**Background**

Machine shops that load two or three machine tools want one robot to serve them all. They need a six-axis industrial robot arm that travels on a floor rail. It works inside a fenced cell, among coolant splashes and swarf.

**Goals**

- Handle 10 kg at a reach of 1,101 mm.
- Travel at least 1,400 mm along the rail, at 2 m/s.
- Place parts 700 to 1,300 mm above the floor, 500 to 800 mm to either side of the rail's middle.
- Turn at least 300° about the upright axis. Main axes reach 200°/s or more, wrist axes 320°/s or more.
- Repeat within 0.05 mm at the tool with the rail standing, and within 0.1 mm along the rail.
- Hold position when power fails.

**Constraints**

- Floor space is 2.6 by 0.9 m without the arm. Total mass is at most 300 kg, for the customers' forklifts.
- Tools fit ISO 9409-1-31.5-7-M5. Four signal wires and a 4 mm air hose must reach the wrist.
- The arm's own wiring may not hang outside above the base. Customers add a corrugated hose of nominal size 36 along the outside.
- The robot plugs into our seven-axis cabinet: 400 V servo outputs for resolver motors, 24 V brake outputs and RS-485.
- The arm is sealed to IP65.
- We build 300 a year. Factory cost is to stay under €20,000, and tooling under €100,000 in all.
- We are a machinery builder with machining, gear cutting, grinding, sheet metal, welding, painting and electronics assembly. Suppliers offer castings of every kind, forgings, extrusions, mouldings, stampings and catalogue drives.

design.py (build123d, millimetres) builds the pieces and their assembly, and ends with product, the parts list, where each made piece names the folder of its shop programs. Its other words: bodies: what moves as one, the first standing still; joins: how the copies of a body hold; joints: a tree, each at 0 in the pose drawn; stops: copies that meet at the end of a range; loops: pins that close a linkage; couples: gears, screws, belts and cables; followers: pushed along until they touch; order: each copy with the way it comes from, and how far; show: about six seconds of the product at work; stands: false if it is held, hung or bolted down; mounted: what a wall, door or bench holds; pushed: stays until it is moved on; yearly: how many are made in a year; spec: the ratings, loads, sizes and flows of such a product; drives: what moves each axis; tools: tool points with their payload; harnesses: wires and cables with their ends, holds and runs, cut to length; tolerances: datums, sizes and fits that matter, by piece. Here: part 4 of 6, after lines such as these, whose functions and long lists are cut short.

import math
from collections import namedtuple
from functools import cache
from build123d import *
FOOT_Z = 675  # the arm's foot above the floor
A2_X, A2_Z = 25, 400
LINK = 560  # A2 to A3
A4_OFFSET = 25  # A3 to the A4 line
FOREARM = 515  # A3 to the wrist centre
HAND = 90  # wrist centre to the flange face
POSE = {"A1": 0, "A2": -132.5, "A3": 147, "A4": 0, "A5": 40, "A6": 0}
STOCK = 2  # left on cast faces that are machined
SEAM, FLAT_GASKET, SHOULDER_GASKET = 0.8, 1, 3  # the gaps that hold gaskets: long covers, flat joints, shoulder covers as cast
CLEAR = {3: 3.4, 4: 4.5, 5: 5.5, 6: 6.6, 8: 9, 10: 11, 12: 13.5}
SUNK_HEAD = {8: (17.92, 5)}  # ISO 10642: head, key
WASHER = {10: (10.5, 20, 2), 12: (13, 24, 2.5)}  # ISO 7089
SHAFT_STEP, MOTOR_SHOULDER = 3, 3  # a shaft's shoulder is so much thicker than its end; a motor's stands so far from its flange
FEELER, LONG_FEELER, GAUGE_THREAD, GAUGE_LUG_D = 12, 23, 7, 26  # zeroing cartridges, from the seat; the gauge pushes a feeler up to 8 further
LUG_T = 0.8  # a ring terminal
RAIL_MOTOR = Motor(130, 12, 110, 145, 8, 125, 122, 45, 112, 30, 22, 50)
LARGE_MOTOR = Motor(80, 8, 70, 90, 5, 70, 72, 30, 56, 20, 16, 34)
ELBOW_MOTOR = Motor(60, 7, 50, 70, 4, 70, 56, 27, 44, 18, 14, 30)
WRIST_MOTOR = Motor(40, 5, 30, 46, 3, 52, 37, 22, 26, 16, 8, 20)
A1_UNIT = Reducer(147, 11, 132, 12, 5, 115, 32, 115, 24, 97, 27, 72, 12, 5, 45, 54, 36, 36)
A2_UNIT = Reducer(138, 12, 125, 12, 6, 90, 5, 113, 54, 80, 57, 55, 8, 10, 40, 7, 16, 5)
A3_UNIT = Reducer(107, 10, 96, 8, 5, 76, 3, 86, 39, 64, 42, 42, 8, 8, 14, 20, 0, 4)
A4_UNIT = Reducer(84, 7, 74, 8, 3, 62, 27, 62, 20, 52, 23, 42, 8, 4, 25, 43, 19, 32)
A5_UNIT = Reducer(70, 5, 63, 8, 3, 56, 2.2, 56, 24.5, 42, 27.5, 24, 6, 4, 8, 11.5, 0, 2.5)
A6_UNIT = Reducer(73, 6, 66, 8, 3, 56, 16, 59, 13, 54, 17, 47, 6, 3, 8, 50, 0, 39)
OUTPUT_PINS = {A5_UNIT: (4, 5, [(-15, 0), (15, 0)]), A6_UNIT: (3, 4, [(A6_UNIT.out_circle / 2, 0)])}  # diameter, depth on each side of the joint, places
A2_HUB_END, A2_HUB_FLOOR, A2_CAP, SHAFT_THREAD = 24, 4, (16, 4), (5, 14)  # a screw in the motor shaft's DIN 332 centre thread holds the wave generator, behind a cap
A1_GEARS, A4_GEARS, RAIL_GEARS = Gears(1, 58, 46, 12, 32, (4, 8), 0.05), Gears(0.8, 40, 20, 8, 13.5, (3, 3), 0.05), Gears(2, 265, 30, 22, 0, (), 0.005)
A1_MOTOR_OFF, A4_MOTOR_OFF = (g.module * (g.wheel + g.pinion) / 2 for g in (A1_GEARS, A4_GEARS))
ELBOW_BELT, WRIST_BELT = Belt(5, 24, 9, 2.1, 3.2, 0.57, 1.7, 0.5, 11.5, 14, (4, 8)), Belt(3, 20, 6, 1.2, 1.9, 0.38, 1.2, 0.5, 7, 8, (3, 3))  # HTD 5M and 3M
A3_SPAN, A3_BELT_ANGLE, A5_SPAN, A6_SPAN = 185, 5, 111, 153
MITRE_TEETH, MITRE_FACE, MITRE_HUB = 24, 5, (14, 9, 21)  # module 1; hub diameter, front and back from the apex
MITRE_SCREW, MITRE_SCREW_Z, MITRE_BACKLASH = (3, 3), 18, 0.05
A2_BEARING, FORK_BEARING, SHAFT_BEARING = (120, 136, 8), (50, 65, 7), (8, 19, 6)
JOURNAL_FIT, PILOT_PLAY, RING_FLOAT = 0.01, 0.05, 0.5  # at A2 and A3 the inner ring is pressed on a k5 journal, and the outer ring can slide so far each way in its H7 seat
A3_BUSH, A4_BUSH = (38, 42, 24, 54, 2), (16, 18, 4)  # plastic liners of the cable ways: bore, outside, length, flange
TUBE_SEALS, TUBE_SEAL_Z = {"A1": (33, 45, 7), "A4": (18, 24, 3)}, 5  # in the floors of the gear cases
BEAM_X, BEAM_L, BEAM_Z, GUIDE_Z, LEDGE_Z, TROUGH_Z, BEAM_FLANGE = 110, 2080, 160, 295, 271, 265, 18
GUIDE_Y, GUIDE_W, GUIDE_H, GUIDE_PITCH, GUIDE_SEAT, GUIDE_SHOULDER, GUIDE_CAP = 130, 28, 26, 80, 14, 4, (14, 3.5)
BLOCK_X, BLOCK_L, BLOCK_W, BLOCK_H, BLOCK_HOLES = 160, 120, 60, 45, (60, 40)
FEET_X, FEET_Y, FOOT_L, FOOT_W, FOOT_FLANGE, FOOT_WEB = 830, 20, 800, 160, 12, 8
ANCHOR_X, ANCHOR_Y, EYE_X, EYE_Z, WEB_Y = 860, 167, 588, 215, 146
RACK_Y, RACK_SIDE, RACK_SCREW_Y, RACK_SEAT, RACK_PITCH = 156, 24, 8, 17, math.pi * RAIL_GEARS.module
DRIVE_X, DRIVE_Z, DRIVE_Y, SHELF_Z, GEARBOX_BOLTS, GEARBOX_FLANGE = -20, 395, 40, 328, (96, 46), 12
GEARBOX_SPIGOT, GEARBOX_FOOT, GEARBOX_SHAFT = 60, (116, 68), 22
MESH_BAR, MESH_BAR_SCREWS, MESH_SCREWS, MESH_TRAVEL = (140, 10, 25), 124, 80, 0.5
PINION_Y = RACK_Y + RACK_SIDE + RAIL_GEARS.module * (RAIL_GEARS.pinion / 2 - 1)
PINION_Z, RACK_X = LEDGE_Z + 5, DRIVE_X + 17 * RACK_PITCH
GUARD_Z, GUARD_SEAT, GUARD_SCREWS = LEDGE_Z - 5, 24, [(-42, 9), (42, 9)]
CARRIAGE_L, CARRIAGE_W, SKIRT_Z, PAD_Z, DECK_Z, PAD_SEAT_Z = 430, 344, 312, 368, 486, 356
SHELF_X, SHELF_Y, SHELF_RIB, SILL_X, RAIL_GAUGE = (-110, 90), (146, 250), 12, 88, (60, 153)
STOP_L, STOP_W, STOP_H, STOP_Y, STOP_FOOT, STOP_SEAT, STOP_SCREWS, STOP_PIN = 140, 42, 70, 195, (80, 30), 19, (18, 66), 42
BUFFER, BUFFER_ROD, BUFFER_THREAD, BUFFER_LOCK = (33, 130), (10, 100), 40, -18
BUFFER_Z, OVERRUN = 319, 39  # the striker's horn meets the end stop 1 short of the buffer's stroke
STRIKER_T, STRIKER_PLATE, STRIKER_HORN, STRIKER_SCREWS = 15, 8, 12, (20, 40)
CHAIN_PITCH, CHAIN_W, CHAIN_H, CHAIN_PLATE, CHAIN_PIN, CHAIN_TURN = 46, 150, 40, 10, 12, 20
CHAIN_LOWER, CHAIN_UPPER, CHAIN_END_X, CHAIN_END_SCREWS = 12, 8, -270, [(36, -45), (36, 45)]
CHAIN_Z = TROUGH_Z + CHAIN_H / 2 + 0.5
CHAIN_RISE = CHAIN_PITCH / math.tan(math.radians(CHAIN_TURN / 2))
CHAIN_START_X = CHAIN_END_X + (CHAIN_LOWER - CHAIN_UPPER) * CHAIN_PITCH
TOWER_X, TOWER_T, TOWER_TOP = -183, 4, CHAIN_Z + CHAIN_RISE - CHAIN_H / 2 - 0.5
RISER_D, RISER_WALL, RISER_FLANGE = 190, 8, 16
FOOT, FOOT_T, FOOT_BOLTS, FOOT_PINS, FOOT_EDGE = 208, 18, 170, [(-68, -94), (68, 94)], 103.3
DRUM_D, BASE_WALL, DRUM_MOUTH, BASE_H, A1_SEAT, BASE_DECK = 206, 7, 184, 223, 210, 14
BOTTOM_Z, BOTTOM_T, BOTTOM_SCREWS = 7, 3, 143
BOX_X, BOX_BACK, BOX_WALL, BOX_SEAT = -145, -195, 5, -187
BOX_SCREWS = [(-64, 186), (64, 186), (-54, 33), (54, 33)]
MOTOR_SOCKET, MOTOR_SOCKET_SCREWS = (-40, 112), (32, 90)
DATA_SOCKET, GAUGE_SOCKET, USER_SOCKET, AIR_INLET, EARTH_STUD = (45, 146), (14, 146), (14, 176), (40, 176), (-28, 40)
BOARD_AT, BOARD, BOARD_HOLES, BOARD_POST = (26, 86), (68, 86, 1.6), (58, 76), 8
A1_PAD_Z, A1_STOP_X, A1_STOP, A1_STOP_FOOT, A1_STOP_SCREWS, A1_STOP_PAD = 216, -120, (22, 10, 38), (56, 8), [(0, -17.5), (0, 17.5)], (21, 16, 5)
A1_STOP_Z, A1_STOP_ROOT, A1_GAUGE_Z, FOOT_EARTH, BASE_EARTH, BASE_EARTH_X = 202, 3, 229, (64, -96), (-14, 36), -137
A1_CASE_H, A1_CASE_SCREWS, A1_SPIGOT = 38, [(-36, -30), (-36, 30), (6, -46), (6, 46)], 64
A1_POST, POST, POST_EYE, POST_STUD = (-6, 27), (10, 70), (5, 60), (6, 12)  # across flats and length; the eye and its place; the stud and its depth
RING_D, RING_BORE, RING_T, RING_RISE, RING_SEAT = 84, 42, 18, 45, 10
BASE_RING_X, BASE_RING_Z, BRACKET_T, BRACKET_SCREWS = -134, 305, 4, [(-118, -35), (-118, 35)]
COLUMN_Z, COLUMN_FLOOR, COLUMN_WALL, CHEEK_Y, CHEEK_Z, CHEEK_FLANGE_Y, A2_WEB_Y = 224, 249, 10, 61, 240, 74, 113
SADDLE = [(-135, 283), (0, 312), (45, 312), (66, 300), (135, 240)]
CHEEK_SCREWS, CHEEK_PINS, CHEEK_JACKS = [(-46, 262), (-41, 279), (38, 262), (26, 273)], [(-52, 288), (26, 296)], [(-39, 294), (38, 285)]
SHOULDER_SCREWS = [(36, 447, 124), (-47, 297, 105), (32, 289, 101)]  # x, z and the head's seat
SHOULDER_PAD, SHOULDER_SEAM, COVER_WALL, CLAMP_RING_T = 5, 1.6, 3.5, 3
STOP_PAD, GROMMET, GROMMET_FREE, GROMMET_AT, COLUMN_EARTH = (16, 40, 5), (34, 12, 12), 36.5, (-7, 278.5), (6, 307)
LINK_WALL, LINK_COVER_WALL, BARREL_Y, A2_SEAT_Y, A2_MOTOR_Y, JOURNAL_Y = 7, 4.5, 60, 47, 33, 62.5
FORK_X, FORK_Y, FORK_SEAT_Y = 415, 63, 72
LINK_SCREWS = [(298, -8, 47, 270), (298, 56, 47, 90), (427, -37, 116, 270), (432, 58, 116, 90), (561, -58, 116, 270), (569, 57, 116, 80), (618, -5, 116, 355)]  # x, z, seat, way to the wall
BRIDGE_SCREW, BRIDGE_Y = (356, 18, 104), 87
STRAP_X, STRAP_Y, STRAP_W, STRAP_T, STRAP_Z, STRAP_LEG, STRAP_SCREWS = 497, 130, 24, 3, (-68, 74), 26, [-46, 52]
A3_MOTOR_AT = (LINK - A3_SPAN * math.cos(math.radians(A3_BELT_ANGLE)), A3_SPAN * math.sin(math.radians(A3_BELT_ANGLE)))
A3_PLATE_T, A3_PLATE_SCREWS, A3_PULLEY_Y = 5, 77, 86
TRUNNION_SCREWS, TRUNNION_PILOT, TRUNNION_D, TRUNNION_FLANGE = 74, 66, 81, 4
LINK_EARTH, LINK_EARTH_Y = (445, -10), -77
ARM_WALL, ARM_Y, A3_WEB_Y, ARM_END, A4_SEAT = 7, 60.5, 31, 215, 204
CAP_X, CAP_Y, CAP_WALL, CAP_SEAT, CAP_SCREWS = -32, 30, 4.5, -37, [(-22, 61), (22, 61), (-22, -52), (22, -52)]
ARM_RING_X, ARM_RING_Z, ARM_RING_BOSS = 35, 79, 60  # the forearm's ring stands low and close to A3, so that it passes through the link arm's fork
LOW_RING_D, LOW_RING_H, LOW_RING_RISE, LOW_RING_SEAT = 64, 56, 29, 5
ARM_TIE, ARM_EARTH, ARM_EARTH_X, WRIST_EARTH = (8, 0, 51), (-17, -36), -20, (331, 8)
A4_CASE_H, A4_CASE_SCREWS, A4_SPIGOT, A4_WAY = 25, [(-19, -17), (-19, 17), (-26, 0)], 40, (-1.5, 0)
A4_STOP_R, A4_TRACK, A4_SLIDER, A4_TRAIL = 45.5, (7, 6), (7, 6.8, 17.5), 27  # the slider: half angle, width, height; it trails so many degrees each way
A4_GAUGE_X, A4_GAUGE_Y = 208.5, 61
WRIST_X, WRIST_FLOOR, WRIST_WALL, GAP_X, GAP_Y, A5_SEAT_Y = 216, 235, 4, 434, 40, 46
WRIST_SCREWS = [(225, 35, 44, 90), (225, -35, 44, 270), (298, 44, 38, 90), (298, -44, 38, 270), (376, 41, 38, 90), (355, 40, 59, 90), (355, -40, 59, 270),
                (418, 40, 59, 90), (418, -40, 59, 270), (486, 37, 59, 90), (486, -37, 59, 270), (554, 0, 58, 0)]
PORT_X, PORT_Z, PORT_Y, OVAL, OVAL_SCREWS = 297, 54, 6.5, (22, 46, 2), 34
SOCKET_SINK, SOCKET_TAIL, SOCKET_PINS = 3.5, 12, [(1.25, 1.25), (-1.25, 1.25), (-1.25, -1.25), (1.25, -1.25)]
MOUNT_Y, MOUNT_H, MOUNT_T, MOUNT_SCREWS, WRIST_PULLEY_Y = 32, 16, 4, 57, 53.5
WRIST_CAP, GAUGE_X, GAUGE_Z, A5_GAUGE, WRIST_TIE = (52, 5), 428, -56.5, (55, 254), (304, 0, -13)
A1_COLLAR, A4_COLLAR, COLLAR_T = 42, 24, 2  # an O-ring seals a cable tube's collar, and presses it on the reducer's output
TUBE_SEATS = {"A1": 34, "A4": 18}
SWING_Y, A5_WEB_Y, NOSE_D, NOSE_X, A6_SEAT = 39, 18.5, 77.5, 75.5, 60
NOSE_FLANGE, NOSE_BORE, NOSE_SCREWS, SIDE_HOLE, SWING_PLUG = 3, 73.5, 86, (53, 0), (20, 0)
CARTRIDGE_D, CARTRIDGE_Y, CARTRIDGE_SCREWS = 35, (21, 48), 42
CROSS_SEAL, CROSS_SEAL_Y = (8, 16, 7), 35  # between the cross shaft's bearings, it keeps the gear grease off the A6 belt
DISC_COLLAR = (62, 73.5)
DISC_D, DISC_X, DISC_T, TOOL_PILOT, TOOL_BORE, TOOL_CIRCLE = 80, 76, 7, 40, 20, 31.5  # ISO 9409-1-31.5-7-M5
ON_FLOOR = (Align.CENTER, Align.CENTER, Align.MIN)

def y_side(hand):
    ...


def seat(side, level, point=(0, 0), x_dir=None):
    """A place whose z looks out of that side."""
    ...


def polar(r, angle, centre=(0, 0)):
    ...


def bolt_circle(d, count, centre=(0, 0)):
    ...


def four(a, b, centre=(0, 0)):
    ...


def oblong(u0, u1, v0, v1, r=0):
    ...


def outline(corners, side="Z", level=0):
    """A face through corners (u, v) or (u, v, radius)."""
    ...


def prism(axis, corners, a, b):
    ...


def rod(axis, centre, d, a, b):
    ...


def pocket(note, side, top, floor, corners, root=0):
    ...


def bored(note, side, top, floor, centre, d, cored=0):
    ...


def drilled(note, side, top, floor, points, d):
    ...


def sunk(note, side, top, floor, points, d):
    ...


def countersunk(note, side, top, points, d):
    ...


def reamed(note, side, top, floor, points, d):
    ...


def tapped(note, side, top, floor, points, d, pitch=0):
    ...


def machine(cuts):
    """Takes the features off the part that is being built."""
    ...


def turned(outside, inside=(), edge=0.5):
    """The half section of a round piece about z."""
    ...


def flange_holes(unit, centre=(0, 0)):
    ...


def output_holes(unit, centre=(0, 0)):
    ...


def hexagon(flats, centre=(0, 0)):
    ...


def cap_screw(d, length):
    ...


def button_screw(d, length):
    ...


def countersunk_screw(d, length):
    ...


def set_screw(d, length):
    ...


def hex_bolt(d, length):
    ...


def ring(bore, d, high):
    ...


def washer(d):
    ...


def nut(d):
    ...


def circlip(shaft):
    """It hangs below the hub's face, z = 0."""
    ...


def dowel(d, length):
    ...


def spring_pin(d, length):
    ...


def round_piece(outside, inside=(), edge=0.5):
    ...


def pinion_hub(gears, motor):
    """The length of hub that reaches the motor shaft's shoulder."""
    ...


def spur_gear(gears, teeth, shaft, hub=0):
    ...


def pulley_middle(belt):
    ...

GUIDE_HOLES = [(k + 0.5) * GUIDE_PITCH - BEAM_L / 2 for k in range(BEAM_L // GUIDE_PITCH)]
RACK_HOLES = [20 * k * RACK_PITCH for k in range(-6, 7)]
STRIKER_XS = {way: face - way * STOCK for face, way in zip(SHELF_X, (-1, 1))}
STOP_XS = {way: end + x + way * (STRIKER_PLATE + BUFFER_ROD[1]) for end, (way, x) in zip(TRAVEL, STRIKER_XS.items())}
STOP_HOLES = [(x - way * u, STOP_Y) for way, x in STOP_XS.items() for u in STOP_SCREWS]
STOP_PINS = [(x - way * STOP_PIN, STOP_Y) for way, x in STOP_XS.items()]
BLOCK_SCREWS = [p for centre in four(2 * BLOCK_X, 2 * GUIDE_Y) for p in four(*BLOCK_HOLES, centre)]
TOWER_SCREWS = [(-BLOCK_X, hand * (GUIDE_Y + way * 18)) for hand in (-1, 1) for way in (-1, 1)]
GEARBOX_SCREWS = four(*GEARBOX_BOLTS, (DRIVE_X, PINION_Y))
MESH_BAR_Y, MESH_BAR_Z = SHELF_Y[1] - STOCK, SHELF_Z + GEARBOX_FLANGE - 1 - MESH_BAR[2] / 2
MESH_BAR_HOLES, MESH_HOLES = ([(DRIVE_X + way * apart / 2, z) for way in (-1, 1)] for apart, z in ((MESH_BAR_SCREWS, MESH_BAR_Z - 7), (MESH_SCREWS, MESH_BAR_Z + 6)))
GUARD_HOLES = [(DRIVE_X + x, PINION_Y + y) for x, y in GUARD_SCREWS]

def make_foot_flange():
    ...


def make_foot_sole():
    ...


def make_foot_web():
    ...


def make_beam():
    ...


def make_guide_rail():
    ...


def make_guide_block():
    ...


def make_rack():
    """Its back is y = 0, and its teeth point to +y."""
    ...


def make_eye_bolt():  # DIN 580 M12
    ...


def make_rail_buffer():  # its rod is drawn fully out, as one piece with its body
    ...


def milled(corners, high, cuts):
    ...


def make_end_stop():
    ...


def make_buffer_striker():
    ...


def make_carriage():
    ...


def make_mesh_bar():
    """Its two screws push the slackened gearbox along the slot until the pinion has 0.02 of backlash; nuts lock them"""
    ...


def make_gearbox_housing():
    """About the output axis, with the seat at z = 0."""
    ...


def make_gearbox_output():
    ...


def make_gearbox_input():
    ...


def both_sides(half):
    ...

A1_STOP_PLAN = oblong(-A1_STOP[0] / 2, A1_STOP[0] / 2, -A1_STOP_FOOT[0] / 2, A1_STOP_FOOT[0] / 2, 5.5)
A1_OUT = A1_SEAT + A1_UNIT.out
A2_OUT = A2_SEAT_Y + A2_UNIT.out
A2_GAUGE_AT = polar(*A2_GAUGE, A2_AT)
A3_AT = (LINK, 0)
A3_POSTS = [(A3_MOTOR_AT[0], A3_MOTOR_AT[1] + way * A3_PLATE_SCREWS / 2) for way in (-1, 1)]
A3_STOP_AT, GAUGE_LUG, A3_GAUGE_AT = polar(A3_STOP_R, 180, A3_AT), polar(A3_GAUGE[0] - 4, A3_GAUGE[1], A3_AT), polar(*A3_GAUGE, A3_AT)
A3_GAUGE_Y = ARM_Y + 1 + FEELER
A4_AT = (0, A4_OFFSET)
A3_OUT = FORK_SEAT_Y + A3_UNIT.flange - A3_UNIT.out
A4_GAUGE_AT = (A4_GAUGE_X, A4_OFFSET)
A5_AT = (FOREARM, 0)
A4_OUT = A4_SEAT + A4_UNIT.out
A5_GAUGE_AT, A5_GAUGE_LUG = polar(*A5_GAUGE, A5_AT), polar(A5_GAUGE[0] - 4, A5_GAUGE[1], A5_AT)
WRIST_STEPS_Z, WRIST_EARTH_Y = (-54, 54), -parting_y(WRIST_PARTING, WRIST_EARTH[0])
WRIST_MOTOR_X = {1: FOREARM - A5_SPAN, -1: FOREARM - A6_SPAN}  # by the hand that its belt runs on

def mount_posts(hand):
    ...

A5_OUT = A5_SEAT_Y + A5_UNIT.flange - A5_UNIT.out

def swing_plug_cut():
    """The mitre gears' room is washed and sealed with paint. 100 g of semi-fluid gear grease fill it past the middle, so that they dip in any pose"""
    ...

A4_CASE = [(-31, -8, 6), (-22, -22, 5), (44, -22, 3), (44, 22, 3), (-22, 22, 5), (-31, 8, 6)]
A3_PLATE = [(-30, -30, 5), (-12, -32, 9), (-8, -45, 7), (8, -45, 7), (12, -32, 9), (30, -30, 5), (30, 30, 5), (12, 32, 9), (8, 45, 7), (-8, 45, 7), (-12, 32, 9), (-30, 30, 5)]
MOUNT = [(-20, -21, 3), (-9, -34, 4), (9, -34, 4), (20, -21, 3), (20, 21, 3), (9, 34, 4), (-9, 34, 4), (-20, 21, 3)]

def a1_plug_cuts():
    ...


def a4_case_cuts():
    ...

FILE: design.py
def make_a4_gear_case():
    return milled(A4_CASE, A4_CASE_H, a4_case_cuts())


def cable_post_cuts():
    half = POST[0] / 2
    return [tapped("Stud", "-Z", 0, 10, [(0, 0)], POST_STUD[0]), drilled("Eye for the cable tie", "+Y", half, -half - 0.5, [(0, POST_EYE[1])], POST_EYE[0])]


def make_cable_post():
    return milled(hexagon(POST[0]), POST[1], cable_post_cuts())


def belt_slots(side, top, floor, apart, screw):
    r = CLEAR[screw] / 2
    return [pocket("Slot that tightens the belt", side, top, floor, oblong(-r - 1.5, r + 1.5, y - r, y + r, r)) for y in (-apart / 2, apart / 2)]


def a3_plate_cuts():
    return [bored("Pilot of the motor", "+Z", A3_PLATE_T, -0.5, (0, 0), ELBOW_MOTOR.pilot), *belt_slots("+Z", A3_PLATE_T, -0.5, A3_PLATE_SCREWS, 5),
            tapped("Motor", "+Z", A3_PLATE_T, -1, bolt_circle(ELBOW_MOTOR.circle, 4), ELBOW_MOTOR.screw)]


def make_a3_motor_plate():
    return milled(A3_PLATE, A3_PLATE_T, a3_plate_cuts())


def mount_cuts():
    half = WRIST_MOTOR.side / 2 + 0.5
    return [bored("Pilot of the motor", "+Z", MOUNT_H, MOUNT_H - MOUNT_T - 1, (0, 0), WRIST_MOTOR.pilot), *belt_slots("+Z", MOUNT_H, -0.5, MOUNT_SCREWS, 4),
            tapped("Motor", "+Z", MOUNT_H, MOUNT_H - MOUNT_T - 2, bolt_circle(WRIST_MOTOR.circle, 4), WRIST_MOTOR.screw),
            pocket("Channel for the motor", "-Z", 0, MOUNT_H - MOUNT_T, oblong(-30, 30, -half, half, 6.5))]


def make_wrist_motor_mount():
    return milled(MOUNT, MOUNT_H, mount_cuts())


def a1_stop_cuts():
    (long, blade, high), (wide, foot), gauge = A1_STOP, A1_STOP_FOOT, [(0, A1_GAUGE_Z - A1_STOP_Z)]
    return [*[pocket("Side of the blade", "+Z", high, foot, oblong(-long, long, hand * blade / 2, hand * (wide / 2 + 8), 8.5), A1_STOP_ROOT) for hand in (-1, 1)],
            drilled("Screws", "+Z", foot, -0.5, A1_STOP_SCREWS, CLEAR[8]), countersunk("Screw heads", "+Z", foot, A1_STOP_SCREWS, SUNK_HEAD[8][0]),
            tapped("Gauge cartridge", "-X", -long / 2, GAUGE_THREAD + 1 - long / 2, gauge, 6), drilled("Feeler", "-X", GAUGE_THREAD + 1 - long / 2, long / 2 + 0.5, gauge, 5)]


def make_a1_stop():
    """A soft steel blade that bends over in a crash and is then replaced: it passes 15 kN at most to the column's nose, which bears 24, and takes about 210 J."""
    return milled(A1_STOP_PLAN, A1_STOP[2], a1_stop_cuts())


def slider_plan():
    """An arc about the A4 axis, with round ends."""
    half, r = A4_SLIDER[0], A4_SLIDER[1] / 2
    end = lambda radius, way: (*polar(r, way * (half + 90), polar(radius, way * half)), r)
    return [corner for way, radius in ((1, A4_STOP_R + r), (-1, A4_STOP_R - r)) for corner in (end(radius, -way), (radius / math.cos(math.radians(half)), 0, radius), end(radius, way))]


def make_a4_stop_slider():
    """The wrist's lug drags it to the end of its track, so that A4 stops beyond half a turn each way."""
    with BuildPart() as slider:
        extrude(outline(slider_plan()), A4_SLIDER[2])
    return slider.part


def make_a1_wheel():
    return spur_gear(A1_GEARS, A1_GEARS.wheel, A1_UNIT.shaft_d)


def make_a1_pinion():
    return spur_gear(A1_GEARS, A1_GEARS.pinion, LARGE_MOTOR.shaft_d, pinion_hub(A1_GEARS, LARGE_MOTOR))


def make_a4_wheel():
    return spur_gear(A4_GEARS, A4_GEARS.wheel, A4_UNIT.shaft_d)


def make_a4_pinion():
    return spur_gear(A4_GEARS, A4_GEARS.pinion, WRIST_MOTOR.shaft_d, pinion_hub(A4_GEARS, WRIST_MOTOR))


def make_rail_pinion():
    return spur_gear(RAIL_GEARS, RAIL_GEARS.pinion, GEARBOX_SHAFT)


# Round pieces as (outside, bore), each in steps of (diameter, from z, to z)
A1_CASE_Z, A4_CASE_X = A1_SEAT - A1_UNIT.rear - A1_CASE_H, A4_SEAT - A4_UNIT.rear - A4_CASE_H
A1_TUBE_END, A4_TUBE_END = A1_CASE_Z + TUBE_SEAL_Z + 0.5, A4_CASE_X + TUBE_SEAL_Z + 0.3
A1_TUBE = [(TUBE_SEALS["A1"][0], A1_TUBE_END, A1_OUT), (A1_COLLAR, A1_OUT, A1_OUT + COLLAR_T), (TUBE_SEATS["A1"] - 0.1, A1_OUT + COLLAR_T, COLUMN_FLOOR + 2)], [(29, A1_TUBE_END, COLUMN_FLOOR + 2)]
A4_TUBE = [(TUBE_SEALS["A4"][0], A4_TUBE_END, A4_OUT), (A4_COLLAR, A4_OUT, A4_OUT + COLLAR_T), (TUBE_SEATS["A4"] - 0.1, A4_OUT + COLLAR_T, WRIST_FLOOR + 2)], [(15, A4_TUBE_END, WRIST_FLOOR + 2)]
TRUNNION = ([(FORK_BEARING[0] + JOURNAL_FIT, ARM_Y - FORK_BEARING[2], ARM_Y), (54, ARM_Y, ARM_Y + RING_FLOAT), (TRUNNION_PILOT - PILOT_PLAY, ARM_Y + RING_FLOAT, FORK_SEAT_Y), (TRUNNION_D, FORK_SEAT_Y, FORK_SEAT_Y + TRUNNION_FLANGE)],
            [(A3_BUSH[1], ARM_Y - FORK_BEARING[2], FORK_SEAT_Y + TRUNNION_FLANGE)])
CARTRIDGE = ([(CARTRIDGE_D - 0.03, CARTRIDGE_Y[0], SWING_Y), (54, SWING_Y, SWING_Y + 2), (FORK_BEARING[0], SWING_Y + 2, CARTRIDGE_Y[1])],
             [(SHAFT_BEARING[1], CARTRIDGE_Y[0], CARTRIDGE_Y[0] + SHAFT_BEARING[2]), (16.6, CARTRIDGE_Y[0] + SHAFT_BEARING[2], CROSS_SEAL_Y - CROSS_SEAL[2] - 0.6),
              (CROSS_SEAL[1], CROSS_SEAL_Y - CROSS_SEAL[2], CROSS_SEAL_Y), (CROSS_SEAL[1] - 2, CROSS_SEAL_Y, CARTRIDGE_Y[1] - SHAFT_BEARING[2]),
              (SHAFT_BEARING[1], CARTRIDGE_Y[1] - SHAFT_BEARING[2], CARTRIDGE_Y[1])])
CROSS_SHAFT = [(8.005, 10, CARTRIDGE_Y[1]), (10.8, CARTRIDGE_Y[1], WRIST_PULLEY_Y), (8.005, WRIST_PULLEY_Y, 64)], []  # k5
CROSS_KEYS, KEY_FLOOR = (15.5, 58), 2.8
A6_OUT = A6_SEAT + A6_UNIT.out
TOOL_FLANGE = [(*DISC_COLLAR, DISC_X), (DISC_D, DISC_X, DISC_X + DISC_T), (TOOL_PILOT, DISC_X + DISC_T, HAND)], [(A6_UNIT.out_d, DISC_COLLAR[1], A6_OUT), (TOOL_BORE, A6_OUT, HAND)]
DISC_SEAT = DISC_X + DISC_T - 3.2


def make_a1_cable_tube():
    return round_piece(*A1_TUBE)


def make_a4_cable_tube():
    return round_piece(*A4_TUBE, 0.3)


def make_clamp_ring():
    with BuildPart() as clamp:
        add(ring(60, 84, CLAMP_RING_T))
        with Locations(*output_holes(A1_UNIT)):
            Hole(CLEAR[5] / 2)
    return clamp.part


def turned_and_milled(steps, cuts):
    with BuildPart() as part:
        revolve(turned(*steps), Axis.Z)
        machine(cuts)
    return part.part


def trunnion_cuts():
    top = FORK_SEAT_Y + TRUNNION_FLANGE
    return [drilled("Screws", "+Z", top, FORK_SEAT_Y - 0.5, bolt_circle(TRUNNION_SCREWS, 4), CLEAR[4]), tapped("Jacking threads", "+Z", top, FORK_SEAT_Y - 1.5, bolt_circle(TRUNNION_SCREWS, 2), 4)]


def make_a3_trunnion():
    return turned_and_milled(TRUNNION, trunnion_cuts())


def cartridge_cuts():
    return [drilled("Screws", "+Z", CARTRIDGE_Y[1], SWING_Y - 0.5, bolt_circle(CARTRIDGE_SCREWS, 4), CLEAR[3])]


def make_bearing_cartridge():
    return turned_and_milled(CARTRIDGE, cartridge_cuts())


def cross_shaft_cuts():
    return [pocket("Keyseat", "+X", 4, KEY_FLOOR, oblong(-1, 1, z - 4, z + 4, 1)) for z in CROSS_KEYS]


def make_cross_shaft():
    return turned_and_milled(CROSS_SHAFT, cross_shaft_cuts())


# ---------------------------------------------------------------- Tool flange, plates and brackets

def tool_flange_cuts():
    pin, *threads = [polar(TOOL_CIRCLE / 2, 90 + 45 * k) for k in range(8)]
    dowel_d, _, dowels = OUTPUT_PINS[A6_UNIT]
    return [reamed("A6 output pin", "+Z", DISC_X + DISC_T, DISC_X, dowels, dowel_d), pocket("Zeroing notch", "+Z", DISC_X + DISC_T, DISC_X + 2.5, oblong(-1.6, 1.6, -DISC_D / 2 - 4, 1 - DISC_D / 2, 1.6)),
            sunk("Screw heads", "+Z", DISC_X + DISC_T, DISC_SEAT, output_holes(A6_UNIT), 6), drilled("Screws", "+Z", DISC_SEAT, DISC_X, output_holes(A6_UNIT), CLEAR[3]),
            tapped("Tool", "+Z", HAND, HAND - 8, threads, 5), reamed("Tool pin", "+Z", HAND, HAND - 6, [pin], 5)]


def make_tool_flange():
    return turned_and_milled(TOOL_FLANGE, tool_flange_cuts())


def make_oval_plate():
    with BuildPart() as plate:
        with BuildSketch():
            SlotOverall(OVAL[1], OVAL[0], rotation=90)
            with GridLocations(0, OVAL_SCREWS, 1, 2):
                Circle(CLEAR[3] / 2, mode=Mode.SUBTRACT)
        extrude(amount=OVAL[2])
    return plate.part

# Half the upright of the base's ring bracket as (y, z), from the top down the leg and up into the notch
BRACKET_SIDE = [(18, BASE_RING_Z + 14, 6), (44, A1_PAD_Z + 34, 20), (44, A1_PAD_Z), (26, A1_PAD_Z), (26, A1_PAD_Z + 22, 6)]
BRACKET_TOE = -110


def make_ring_bracket():
    t, top = BRACKET_T, BASE_RING_Z + 14
    with BuildPart() as bracket:
        extrude(outline([(BRACKET_TOE, A1_PAD_Z), (BRACKET_TOE, A1_PAD_Z + t), (BASE_RING_X, A1_PAD_Z + t, t), (BASE_RING_X, top), (BASE_RING_X - t, top), (BASE_RING_X - t, A1_PAD_Z, 2 * t)], "Y"), 50, both=True)
        add(prism("X", both_sides(BRACKET_SIDE), BASE_RING_X - t, BRACKET_TOE), mode=Mode.INTERSECT)
        add(rod("X", (0, BASE_RING_Z), CLEAR[6], BASE_RING_X - t, BASE_RING_X), mode=Mode.SUBTRACT)
        with Locations(*BRACKET_SCREWS):
            Hole(CLEAR[5] / 2, BASE_H)
    return bracket.part


def make_ring_strap():
    """A flat U across the link cover: its underside is z = 0, and it runs along x."""
    t, half = STRAP_T, (STRAP_Z[1] - STRAP_Z[0]) / 2
    with BuildPart() as strap:
        extrude(outline(both_sides([(half, t, 2 * t), (half, -STRAP_LEG), (half - t, -STRAP_LEG), (half - t, 0, t)]), "Y"), STRAP_W / 2, both=True)
        Hole(CLEAR[6] / 2)
        with GridLocations(STRAP_SCREWS[1] - STRAP_SCREWS[0], 0, 2, 1):
            Hole(CLEAR[5] / 2)
    return strap.part


def make_resolver_board():
    with BuildPart() as board:
        Box(*BOARD, align=ON_FLOOR)
        with GridLocations(*BOARD_HOLES, 2, 2):
            Hole(1.6)
    return board.part


# ---------------------------------------------------------------- Places

FLOOR = Location()
ON_BEAM = Pos(BEAM_X, 0, 0)
ON_BASE = Pos(0, 0, FOOT_Z)
ON_COLUMN = ON_BASE * Rot(0, 0, POSE["A1"])
ON_LINK = ON_COLUMN * Pos(A2_X, 0, A2_Z) * Rot(0, POSE["A2"], 0)
ON_ARM = ON_LINK * Pos(LINK, 0, 0) * Rot(0, POSE["A3"], 0)
ON_WRIST = ON_ARM * Pos(0, 0, A4_OFFSET) * Rot(POSE["A4"], 0, 0)
ON_SWING = ON_WRIST * Pos(FOREARM, 0, 0) * Rot(0, POSE["A5"], 0)
ON_FLANGE = ON_SWING * Rot(POSE["A6"], 0, 0) * seat("+X", 0)

GEARBOX_AT = Pos(DRIVE_X, PINION_Y, SHELF_Z)
A1_CASE_AT = ON_BASE * Pos(0, 0, A1_CASE_Z)
A4_CASE_AT = ON_ARM * seat("+X", A4_CASE_X, A4_AT, (0, 0, -1))
MOUNT_AT = {hand: ON_WRIST * seat(y_side(hand), hand * MOUNT_Y, (x, 0)) for hand, x in WRIST_MOTOR_X.items()}
CROSS_AT = ON_SWING * seat("-Y", 0)
CROSS_SHAFT_AT = ON_WRIST * seat("-Y", 0, A5_AT)
A3_BELT_AT = ON_LINK * seat("+Y", A3_PULLEY_Y, A3_AT) * Rot(0, 0, A3_BELT_ANGLE)
WRIST_BELT_AT = {hand: ON_WRIST * seat(y_side(hand), hand * WRIST_PULLEY_Y, A5_AT) for hand in (1, -1)}
UNIT_AT = {
    "A1": ON_BASE * Pos(0, 0, A1_SEAT),
    "A2": ON_LINK * seat("+Y", A2_SEAT_Y),
    "A3": ON_LINK * seat("-Y", FORK_SEAT_Y + A3_UNIT.flange, A3_AT),
    "A4": ON_ARM * seat("+X", A4_SEAT, A4_AT, (0, 0, -1)),
    "A5": ON_WRIST * seat("-Y", A5_SEAT_Y + A5_UNIT.flange, A5_AT),
    "A6": ON_SWING * seat("+X", A6_SEAT),
}
OUTPUT_AT = {axis: UNIT_AT[axis] * Rot(0, 0, way * POSE[axis]) for axis, way in zip(UNIT_AT, (1, -1, -1, 1, -1, 1))}
A6_INPUT_AT = UNIT_AT["A6"] * Rot(0, 0, 180 / MITRE_TEETH - POSE["A5"])
MOTOR_AT = {
    "Rail": seat("+Y", DRIVE_Y, (DRIVE_X, DRIVE_Z)),
    "A1": A1_CASE_AT * Pos(A1_MOTOR_OFF, 0, 0) * Rot(0, 0, 180),
    "A2": ON_LINK * seat("+Y", A2_MOTOR_Y),
    "A3": ON_LINK * seat("+Y", FORK_SEAT_Y, A3_MOTOR_AT) * Rot(0, 0, 180),
    "A4": A4_CASE_AT * Pos(A4_MOTOR_OFF, 0, 0) * Rot(0, 0, -90),
    "A5": MOUNT_AT[1] * Pos(0, 0, MOUNT_H - MOUNT_T) * Rot(0, 0, 90),
    "A6": MOUNT_AT[-1] * Pos(0, 0, MOUNT_H - MOUNT_T) * Rot(0, 0, 180),
}
UNITS = {"A1": A1_UNIT, "A2": A2_UNIT, "A3": A3_UNIT, "A4": A4_UNIT, "A5": A5_UNIT, "A6": A6_UNIT}
MOTORS = {"Rail": (RAIL_MOTOR, "Rail motor", 1), "A1": (LARGE_MOTOR, "Main motor", 1), "A2": (LARGE_MOTOR, "Main motor", 2), "A3": (ELBOW_MOTOR, "Elbow motor", 1),
          "A4": (WRIST_MOTOR, "Wrist motor", 1), "A5": (WRIST_MOTOR, "Wrist motor", 2), "A6": (WRIST_MOTOR, "Wrist motor", 3)}
STRAP_AT = ON_LINK * seat("-Y", -STRAP_Y, (STRAP_X, sum(STRAP_Z) / 2), (0, 0, 1))
RINGS_AT = [ON_BASE * seat("-X", BASE_RING_X - BRACKET_T, (0, BASE_RING_Z), (0, 0, 1)), STRAP_AT * Pos(0, 0, STRAP_T) * Rot(0, 0, 90), ON_ARM * Pos(ARM_RING_X, 0, ARM_RING_Z)]
BOARD_PLACE = ON_BASE * seat("+X", BOX_BACK + 2 * BOX_WALL + BOARD_POST, BOARD_AT)
AIR_PORT_AT, TOOL_SOCKET_AT = ON_WRIST * seat("-Z", PORT_Z - 10, (PORT_X, -PORT_Y)), ON_WRIST * Pos(PORT_X, PORT_Y, PORT_Z - SOCKET_SINK)
CHAIN_ENDS_AT = [Pos(CHAIN_START_X, 0, CHAIN_Z), Pos(CHAIN_END_X, 0, CHAIN_Z + CHAIN_RISE)]
STOPS_AT = [Pos(x, STOP_Y, LEDGE_Z) * Rot(0, 0, 90 + 90 * way) for way, x in STOP_XS.items()]
STRIKERS_AT = [Pos(x, STOP_Y, BUFFER_Z) * Rot(0, 90 - 90 * way, 0) * Pos(0, 0, -STRIKER_T / 2) for way, x in STRIKER_XS.items()]
DIAMOND_PINS_AT = [seat("+Z", z, FOOT_PINS[1], Vector(FOOT_PINS[0]) - Vector(FOOT_PINS[1])) for z in (DECK_Z, FOOT_Z)]
POST_AT = A1_CASE_AT * seat("-Z", 0, A1_POST, (0, 1, 0))
PLUGS_AT = [frame * seat(cut.side, cut.top, cut.points[0]) for frame, cuts in ((A1_CASE_AT, a1_plug_cuts()), (ON_SWING, [swing_plug_cut()])) for cut in cuts]
EARTHS = {  # each link's earth seat, and the ways in which its ring terminals leave, from the lowest up
    "carriage": (ON_BASE * seat("-X", BASE_EARTH_X, BASE_EARTH), (-100, -35)),
    "column": (ON_COLUMN * seat("-Y", -CHEEK_FLANGE_Y, COLUMN_EARTH), (180, 300)),
    "link arm": (ON_LINK * seat("-Y", LINK_EARTH_Y, LINK_EARTH), (195, 150)),
    "arm housing": (ON_ARM * seat("-X", ARM_EARTH_X, ARM_EARTH), (-90, -35)),
    "wrist body": (ON_WRIST * seat("-Y", WRIST_EARTH_Y, WRIST_EARTH), (180,)),
}
A1_STOP_AT = ON_BASE * Pos(A1_STOP_X, 0, A1_STOP_Z)
A1_WHEEL_AT, A4_WHEEL_AT = (UNIT_AT[axis] * Pos(0, 0, -UNITS[axis].shoulder - gears.width) * Rot(0, 0, 180 / gears.wheel) for axis, gears in (("A1", A1_GEARS), ("A4", A4_GEARS)))
ELBOW_PULLEY_AT = A3_BELT_AT * Pos(-A3_SPAN, 0, 0)
WRIST_PULLEY_AT = {hand: WRIST_BELT_AT[hand] * Pos(x - FOREARM, 0, 0) for hand, x in WRIST_MOTOR_X.items()}
MITRES_AT = [CROSS_SHAFT_AT, A6_INPUT_AT * Pos(0, 0, -A6_SEAT)]
GAUGES_AT = [ON_WRIST * seat("-X", GAUGE_X, (0, GAUGE_Z)), ON_LINK * seat("+Y", A3_GAUGE_Y, A3_GAUGE_AT), ON_ARM * seat("+Y", A4_GAUGE_Y, A4_GAUGE_AT), ON_WRIST * seat("+Y", GAP_Y + FEELER, A5_GAUGE_AT)]
LONG_GAUGES_AT = [seat("+Z", SHELF_Z - STOCK, RAIL_GAUGE), ON_BASE * seat("-X", A1_STOP_X - A1_STOP[0] / 2, (0, A1_GAUGE_Z)), ON_COLUMN * seat("+Y", CHEEK_Y + LONG_FEELER, A2_GAUGE_AT)]
PADS_AT = [ON_COLUMN * Pos(x, 0, z0 + (z1 - z0) * (x - x0) / (x1 - x0)) * Rot(0, -math.degrees(math.atan2(z1 - z0, x1 - x0)), 0)
           for x, (x0, z0), (x1, z1) in ((-70, *SADDLE[:2]), (55, *SADDLE[2:4]))]


def on_box(point, out=0):
    return ON_BASE * seat("-X", BOX_BACK - out, point)


def chain_turns(travel=0):
    """The bend at each pin of the chain, from its fixed end, with the carriage so far along the rail."""
    start, bent = CHAIN_LOWER - travel / (2 * CHAIN_PITCH), 180 // CHAIN_TURN
    return [CHAIN_TURN * max(0, min(k + 1, start + bent) - max(k, start)) for k in range(CHAIN_LOWER + bent - 1 + CHAIN_UPPER)]


def chain_places():
    place, places = CHAIN_ENDS_AT[0] * Rot(0, 180, 0), []
    for k, turn in enumerate(chain_turns()):
        place = place * Rot(0, turn, 0)
        places.append(place * Rot(180 * (k % 2), 0, 0))  # the crossbars lie inside and outside in turn
        place = place * Pos(CHAIN_PITCH, 0, 0)
    return places


def at_points(frame, side, level, points):
    return [frame * seat(side, level, p) for p in points]


def cover_screws(frame, screws, hands=(1, -1)):
    return [frame * seat(y_side(hand), hand * s[2], s) for hand in hands for s in screws]


def motor_screws(axis):
    motor = MOTORS[axis][0]
    return at_points(MOTOR_AT[axis], "-Z", -motor.flange, bolt_circle(motor.circle, 4))


def unit_screws(axis, from_behind=False):
    return at_points(UNIT_AT[axis], "-Z" if from_behind else "+Z", 0 if from_behind else UNITS[axis].flange, flange_holes(UNITS[axis]))


def output_screws(axis, grip):
    return at_points(OUTPUT_AT[axis], "+Z", UNITS[axis].out + grip, output_holes(UNITS[axis]))


def output_pins(axis):
    _, deep, pins = OUTPUT_PINS[UNITS[axis]]
    return at_points(OUTPUT_AT[axis], "+Z", UNITS[axis].out - deep, pins)


def hub_screw(carrier, place, size, shaft, z):
    return "Set screw M{}x{}".format(*size), carrier, [place * seat("-X", -shaft / 2 - size[1], (0, z))]


def pinion_screw(axis, gears):
    motor = MOTORS[axis][0]
    return hub_screw(f"{axis} rotor", MOTOR_AT[axis], gears.screw, motor.shaft_d, MOTOR_SHOULDER + pinion_hub(gears, motor) / 2)


def pulley_screw(carrier, place, belt):
    return hub_screw(carrier, place, belt.screw, belt.bore, pulley_middle(belt))


GUIDE_SCREWS = [(x, hand * GUIDE_Y) for hand in (-1, 1) for x in GUIDE_HOLES]
FOOT_HOLE_SQUARE, ANCHORS = four(FOOT_BOLTS, FOOT_BOLTS), four(2 * ANCHOR_X, 2 * ANCHOR_Y)
# What each set of fasteners holds: the fastener, its body, its places. Screws and nuts are set with medium-strength thread locker, which also seals the holes that go through.
# Anaerobic flange sealant shuts the machined joints: both faces of each reducer, the column's cheek, the trunnion, the bearing cartridge, and the near link cover on its spacer.
FASTENINGS = {
    "anchor washers": ("Washer M12", "rail", at_points(ON_BEAM, "+Z", BEAM_Z + BEAM_FLANGE, ANCHORS)),
    "anchors": ("Hex bolt M12x35", "rail", at_points(ON_BEAM, "+Z", BEAM_Z + BEAM_FLANGE + WASHER[12][2], ANCHORS)),
    "guides": ("Cap screw M8x30", "rail", at_points(ON_BEAM, "+Z", GUIDE_Z + GUIDE_SEAT, GUIDE_SCREWS)),
    "rack": ("Cap screw M6x30", "rail", at_points(FLOOR, "+Z", LEDGE_Z + RACK_SEAT, [(RACK_X + x, RACK_Y + RACK_SCREW_Y) for x in RACK_HOLES])),
    "end stop pins": ("Dowel 10x30", "rail", at_points(FLOOR, "+Z", LEDGE_Z - 15, STOP_PINS)),
    "end stops": ("Cap screw M10x40", "rail", at_points(FLOOR, "+Z", LEDGE_Z + STOP_SEAT, STOP_HOLES)),
    "buffer locks": ("Button screw M5x8", "rail", [place * Pos(BUFFER_LOCK, 0, BUFFER_Z - LEDGE_Z + BUFFER[0] / 2 + 8) for place in STOPS_AT]),
    "fixed end": ("Cap screw M6x16", "rail", at_points(Pos(CHAIN_START_X, 0, 0), "+Z", TROUGH_Z + 5, CHAIN_END_SCREWS)),
    "blocks": ("Cap screw M8x25", "carriage", at_points(FLOOR, "+Z", PAD_SEAT_Z, BLOCK_SCREWS)),
    "gearbox": ("Cap screw M8x25", "carriage", at_points(FLOOR, "+Z", SHELF_Z + GEARBOX_FLANGE, GEARBOX_SCREWS)),
    "mesh bar": ("Cap screw M6x20", "carriage", at_points(FLOOR, "+Y", MESH_BAR_Y + MESH_BAR[1], MESH_BAR_HOLES)),
    "mesh": ("Set screw M6x25", "carriage", at_points(FLOOR, "+Y", PINION_Y + GEARBOX_FOOT[1] / 2 + 25, MESH_HOLES)),
    "mesh nuts": ("Nut M6", "carriage", at_points(FLOOR, "+Y", MESH_BAR_Y + MESH_BAR[1], MESH_HOLES)),
    "strikers": ("Cap screw M6x20", "carriage", [place * seat("+X", STRIKER_PLATE, (y, STRIKER_T / 2)) for place in STRIKERS_AT for y in STRIKER_SCREWS]),
    "guard": ("Cap screw M5x30", "carriage", at_points(FLOOR, "-Z", GUARD_Z + GUARD_SEAT, GUARD_HOLES)),
    "Rail motor": ("Cap screw M8x25", "carriage", motor_screws("Rail")),
    "tower": ("Cap screw M6x16", "carriage", at_points(FLOOR, "+Z", PAD_Z + TOWER_T, TOWER_SCREWS)),
    "moving end": ("Cap screw M6x16", "carriage", at_points(Pos(CHAIN_END_X, 0, 0), "+Z", TOWER_TOP + 5, CHAIN_END_SCREWS)),
    "moving end nuts": ("Nut M6", "carriage", at_points(Pos(CHAIN_END_X, 0, 0), "-Z", TOWER_TOP - TOWER_T, CHAIN_END_SCREWS)),
    "riser pin": ("Dowel 6x20", "carriage", at_points(FLOOR, "+Z", DECK_Z - 10, FOOT_PINS[:1])),
    "riser washers": ("Washer M10", "carriage", at_points(FLOOR, "+Z", DECK_Z + RISER_FLANGE - 2, FOOT_HOLE_SQUARE)),
    "riser": ("Hex bolt M10x30", "carriage", at_points(FLOOR, "+Z", DECK_Z + RISER_FLANGE, FOOT_HOLE_SQUARE)),
    "foot pin": ("Dowel 6x20", "carriage", at_points(ON_BASE, "+Z", -10, FOOT_PINS[:1])),
    "foot washers": ("Washer M10", "carriage", at_points(ON_BASE, "+Z", FOOT_T, FOOT_HOLE_SQUARE)),
    "foot": ("Hex bolt M10x35", "carriage", at_points(ON_BASE, "+Z", FOOT_T + WASHER[10][2], FOOT_HOLE_SQUARE)),
    "bottom": ("Button screw M4x10", "carriage", at_points(ON_BASE, "-Z", BOTTOM_Z - FLAT_GASKET - BOTTOM_T, four(BOTTOM_SCREWS, BOTTOM_SCREWS))),
    "A1 unit": ("Cap screw M5x25", "carriage", unit_screws("A1")),
    "A1 case": ("Cap screw M5x45", "carriage", at_points(A1_CASE_AT, "-Z", 0, A1_CASE_SCREWS)),
    "A1 motor": ("Cap screw M5x16", "carriage", motor_screws("A1")),
    "post stud": ("Set screw M6x20", "carriage", [POST_AT * Pos(0, 0, 20 - POST_STUD[1])]),
    "A1 stop": ("Countersunk screw M8x20", "carriage", at_points(A1_STOP_AT, "+Z", A1_STOP_FOOT[1], A1_STOP_SCREWS)),
    "bracket": ("Button screw M5x12", "carriage", at_points(ON_BASE, "+Z", A1_PAD_Z + BRACKET_T, BRACKET_SCREWS)),
    "base ring": ("Cap screw M6x20", "carriage", [RINGS_AT[0] * Pos(0, 0, RING_SEAT)]),
    "base ring nut": ("Nut M6", "carriage", [RINGS_AT[0] * seat("-Z", -BRACKET_T)]),
    "box": ("Cap screw M4x50", "carriage", at_points(ON_BASE, "-X", BOX_SEAT, BOX_SCREWS)),
    "motor socket": ("Cap screw M4x10", "carriage", [on_box(p, 4) for p in four(*MOTOR_SOCKET_SCREWS, MOTOR_SOCKET)]),
    "earth": ("Nut M4", "carriage", [on_box(EARTH_STUD)]),
    "earth lug": ("Button screw M5x12", "carriage", at_points(ON_BASE, "+Z", FOOT_T + LUG_T, [FOOT_EARTH])),
    "board": ("Cap screw M3x6", "carriage", at_points(BOARD_PLACE, "+Z", BOARD[2], four(*BOARD_HOLES))),
    "A1 output": ("Cap screw M5x22", "column", output_screws("A1", COLUMN_FLOOR + CLAMP_RING_T - A1_OUT)),
    "A2 output": ("Cap screw M10x25", "column", output_screws("A2", A2_WEB_Y - A2_OUT)),
    "cheek pins": ("Dowel 6x16", "column", at_points(ON_COLUMN, "-Y", 9 - CHEEK_Y, CHEEK_PINS)),
    "cheek": ("Cap screw M6x25", "column", at_points(ON_COLUMN, "-Y", -CHEEK_FLANGE_Y, CHEEK_SCREWS)),
    **{f"{link} earth": ("Cap screw M4x8", link, [place * Pos(0, 0, len(lugs) * LUG_T)]) for link, (place, lugs) in EARTHS.items()},
    "shoulder covers": ("Button screw M4x12", "column", cover_screws(ON_COLUMN, SHOULDER_SCREWS)),
    "A2 unit": ("Cap screw M6x25", "link arm", unit_screws("A2")),
    "A2 motor": ("Cap screw M5x16", "link arm", motor_screws("A2")),
    "A2 shaft": ("Cap screw M5x16", "A2 rotor", [UNIT_AT["A2"] * Pos(0, 0, A2_HUB_END)]),
    "A3 unit": ("Cap screw M5x20", "link arm", unit_screws("A3", True)),
    "A3 motor": ("Cap screw M4x12", "link arm", motor_screws("A3")),
    "A3 plate": ("Cap screw M5x12", "link arm", at_points(ON_LINK, "+Y", FORK_SEAT_Y + A3_PLATE_T, A3_POSTS)),
    "trunnion": ("Cap screw M4x12", "link arm", at_points(ON_LINK, "-Y", -FORK_SEAT_Y - TRUNNION_FLANGE, bolt_circle(TRUNNION_SCREWS, 4, A3_AT))),
    "link covers, low": ("Button screw M4x20", "link arm", cover_screws(ON_LINK, LINK_SCREWS[:2])),
    "link covers": ("Button screw M4x25", "link arm", cover_screws(ON_LINK, LINK_SCREWS[2:]) + cover_screws(ON_LINK, [BRIDGE_SCREW], [-1])),
    "strap": ("Button screw M5x12", "link arm", at_points(ON_LINK, "-Y", -STRAP_Y - STRAP_T, [(STRAP_X, z) for z in STRAP_SCREWS])),
    "link ring": ("Cap screw M6x20", "link arm", [RINGS_AT[1] * Pos(0, 0, RING_SEAT)]),
    "link ring nut": ("Nut M6", "link arm", [RINGS_AT[1] * seat("-Z", -STRAP_T)]),
    "A3 output": ("Cap screw M8x20", "arm housing", output_screws("A3", A3_OUT - A3_WEB_Y)),
    "A4 unit": ("Cap screw M3x16", "arm housing", unit_screws("A4")),
    "A4 case": ("Cap screw M3x30", "arm housing", at_points(A4_CASE_AT, "-Z", 0, A4_CASE_SCREWS)),
    "A4 motor": ("Cap screw M3x10", "arm housing", motor_screws("A4")),
    "rear cap": ("Button screw M4x12", "arm housing", at_points(ON_ARM, "-X", CAP_SEAT, CAP_SCREWS)),
    "arm ring": ("Button screw M5x16", "arm housing", [RINGS_AT[2] * Pos(0, 0, LOW_RING_SEAT)]),
    "A4 output": ("Cap screw M4x14", "wrist body", output_screws("A4", WRIST_FLOOR - A4_OUT)),
    "A5 unit": ("Cap screw M3x10", "wrist body", unit_screws("A5", True)),
    "A5 motor": ("Cap screw M3x10", "wrist body", motor_screws("A5")),
    "A6 motor": ("Cap screw M3x10", "wrist body", motor_screws("A6")),
    "A5 mount": ("Cap screw M4x25", "wrist body", at_points(ON_WRIST, "+Y", MOUNT_Y + MOUNT_H, mount_posts(1))),
    "A6 mount": ("Cap screw M4x25", "wrist body", at_points(ON_WRIST, "-Y", -MOUNT_Y - MOUNT_H, mount_posts(-1))),
    "wrist covers": ("Button screw M3x12", "wrist body", cover_screws(ON_WRIST, WRIST_SCREWS[:5] + WRIST_SCREWS[7:])),
    "wrist covers, long": ("Button screw M3x35", "wrist body", cover_screws(ON_WRIST, WRIST_SCREWS[5:7])),
    "oval plate": ("Button screw M3x8", "wrist body", at_points(ON_WRIST, "+Z", PORT_Z + OVAL[2], [(PORT_X, way * OVAL_SCREWS / 2) for way in (-1, 1)])),
    "A5 output": ("Cap screw M4x12", "swing housing", output_screws("A5", A5_OUT - A5_WEB_Y)),
    "cartridge": ("Cap screw M3x16", "swing housing", at_points(CROSS_AT, "+Z", CARTRIDGE_Y[1], bolt_circle(CARTRIDGE_SCREWS, 4))),
    "A6 unit": ("Cap screw M3x12", "swing housing", unit_screws("A6")),
    "A6 output": ("Cap screw M3x8", "flange", output_screws("A6", DISC_SEAT - A6_OUT)),

    "nose ring": ("Button screw M3x8", "swing housing", at_points(ON_SWING, "+X", A6_SEAT, bolt_circle(NOSE_SCREWS, 4))),
    "A5 output pins": ("Spring pin 4x10", "swing housing", output_pins("A5")),
    "A6 output pin": ("Spring pin 3x8", "flange", output_pins("A6")),
    "A1 pinion": pinion_screw("A1", A1_GEARS),
    "A4 pinion": pinion_screw("A4", A4_GEARS),
    "A3 motor pulley": pulley_screw("A3 rotor", ELBOW_PULLEY_AT, ELBOW_BELT),
    "A3 driven pulley": pulley_screw("A3 input", A3_BELT_AT, ELBOW_BELT),
    "A5 motor pulley": pulley_screw("A5 rotor", WRIST_PULLEY_AT[1], WRIST_BELT),
    "A5 driven pulley": pulley_screw("A5 input", WRIST_BELT_AT[1], WRIST_BELT),
    "A6 motor pulley": pulley_screw("A6 rotor", WRIST_PULLEY_AT[-1], WRIST_BELT),
    "A6 driven pulley": pulley_screw("A6 cross shaft", WRIST_BELT_AT[-1], WRIST_BELT),
    "cross mitre": hub_screw("A6 cross shaft", MITRES_AT[0], MITRE_SCREW, 8, MITRE_SCREW_Z),
    "A6 mitre": hub_screw("A6 input", MITRES_AT[1], MITRE_SCREW, 8, MITRE_SCREW_Z),
}
FASTENER_KINDS = {"Cap screw": ("ISO4762", cap_screw), "Button screw": ("ISO7380", button_screw), "Hex bolt": ("ISO4017", hex_bolt), "Countersunk screw": ("ISO10642", countersunk_screw),
                  "Set screw": ("ISO4026", set_screw), "Washer": ("ISO7089", washer), "Nut": ("ISO4032", nut), "Dowel": ("ISO2338", dowel), "Spring pin": ("ISO8752", spring_pin)}


def fasteners(name):
    """Every copy of one fastener, placed."""
    kind, size = name.rsplit(" ", 1)
    piece = FASTENER_KINDS[kind][1](*map(int, size.lstrip("M").split("x")))
    return [place * piece for fastener, _, places in FASTENINGS.values() if fastener == name for place in places]


def copies(piece, *places):
    return [place * piece for place in places]


def motors_at(name):
    return [MOTOR_AT[axis] for axis in MOTORS if MOTORS[axis][1] == name]


if __name__ == "__main__":
    fork_bearings = [ON_ARM * seat("+Y", -ARM_Y), CROSS_AT * Pos(0, 0, SWING_Y + 2)]
    shaft_bearings = [CROSS_AT * Pos(0, 0, z) for z in (CARTRIDGE_Y[0], CARTRIDGE_Y[1] - SHAFT_BEARING[2])]
    wrist_rotors = [MOTOR_AT["A4"], *(MOUNT_AT[hand] * Pos(0, 0, MOUNT_H - MOUNT_T) for hand in (1, -1))]
    limiters = [*at_points(ON_BASE, "-Z", BOTTOM_Z, four(BOTTOM_SCREWS, BOTTOM_SCREWS)), *at_points(ON_BASE, "-X", BOX_X, BOX_SCREWS), *at_points(ON_ARM, "-X", CAP_X, CAP_SCREWS)]
    assembly = Compound(children=[
        *copies(make_foot_sole(), *[ON_BEAM * Pos(way * FEET_X, FEET_Y, FOOT_FLANGE / 2) for way in (-1, 1)]),  # Foot sole
        *copies(make_foot_flange(), *[ON_BEAM * Pos(way * FEET_X, FEET_Y, BEAM_Z - FOOT_FLANGE / 2) * Rot(0, 90 - 90 * way, 0) for way in (-1, 1)]),  # Foot flange
        *copies(make_foot_web(), *[ON_BEAM * Pos(way * FEET_X, FEET_Y, BEAM_Z / 2) for way in (-1, 1)]),  # Foot web
        ON_BEAM * make_beam(),  # Beam-1
        *copies(make_guide_rail(), *[ON_BEAM * Pos(0, hand * GUIDE_Y, GUIDE_Z) for hand in (-1, 1)]),  # Guide rail
        *copies(round_piece([(GUIDE_CAP[0], -GUIDE_CAP[1], 0)], edge=0.3), *at_points(ON_BEAM, "+Z", GUIDE_Z + GUIDE_H, GUIDE_SCREWS)),  # Guide cap
        *copies(make_guide_block(), *[Pos(x, y, GUIDE_Z) * Rot(0, 0, 180 * (x < 0)) for x, y in four(2 * BLOCK_X, 2 * GUIDE_Y)]),  # Guide block
        Pos(RACK_X, RACK_Y, LEDGE_Z) * make_rack(),  # Rack-1
        *copies(make_eye_bolt(), *[ON_BEAM * seat(y_side(hand), hand * WEB_Y, (x, EYE_Z)) for hand in (-1, 1) for x in (-EYE_X, EYE_X)]),  # Eye bolt
        *copies(make_end_stop(), *STOPS_AT),  # End stop
        *copies(make_rail_buffer(), *[place * seat("+X", 0, (0, BUFFER_Z - LEDGE_Z)) for place in STOPS_AT]),  # Rail buffer
        FLOOR * make_carriage(),  # Carriage-1
        *copies(make_buffer_striker(), *STRIKERS_AT),  # Buffer striker
        FLOOR * make_mesh_bar(),  # Mesh bar-1
        GEARBOX_AT * make_gearbox_housing(),  # Rail gearbox housing-1
        GEARBOX_AT * make_gearbox_output(),  # Rail gearbox output-1
        MOTOR_AT["Rail"] * make_gearbox_input(),  # Rail gearbox input-1
        Pos(DRIVE_X, PINION_Y, PINION_Z) * make_rail_pinion(),  # Rail pinion-1
        Pos(DRIVE_X, PINION_Y, PINION_Z) * circlip(GEARBOX_SHAFT),  # Rail circlip-1
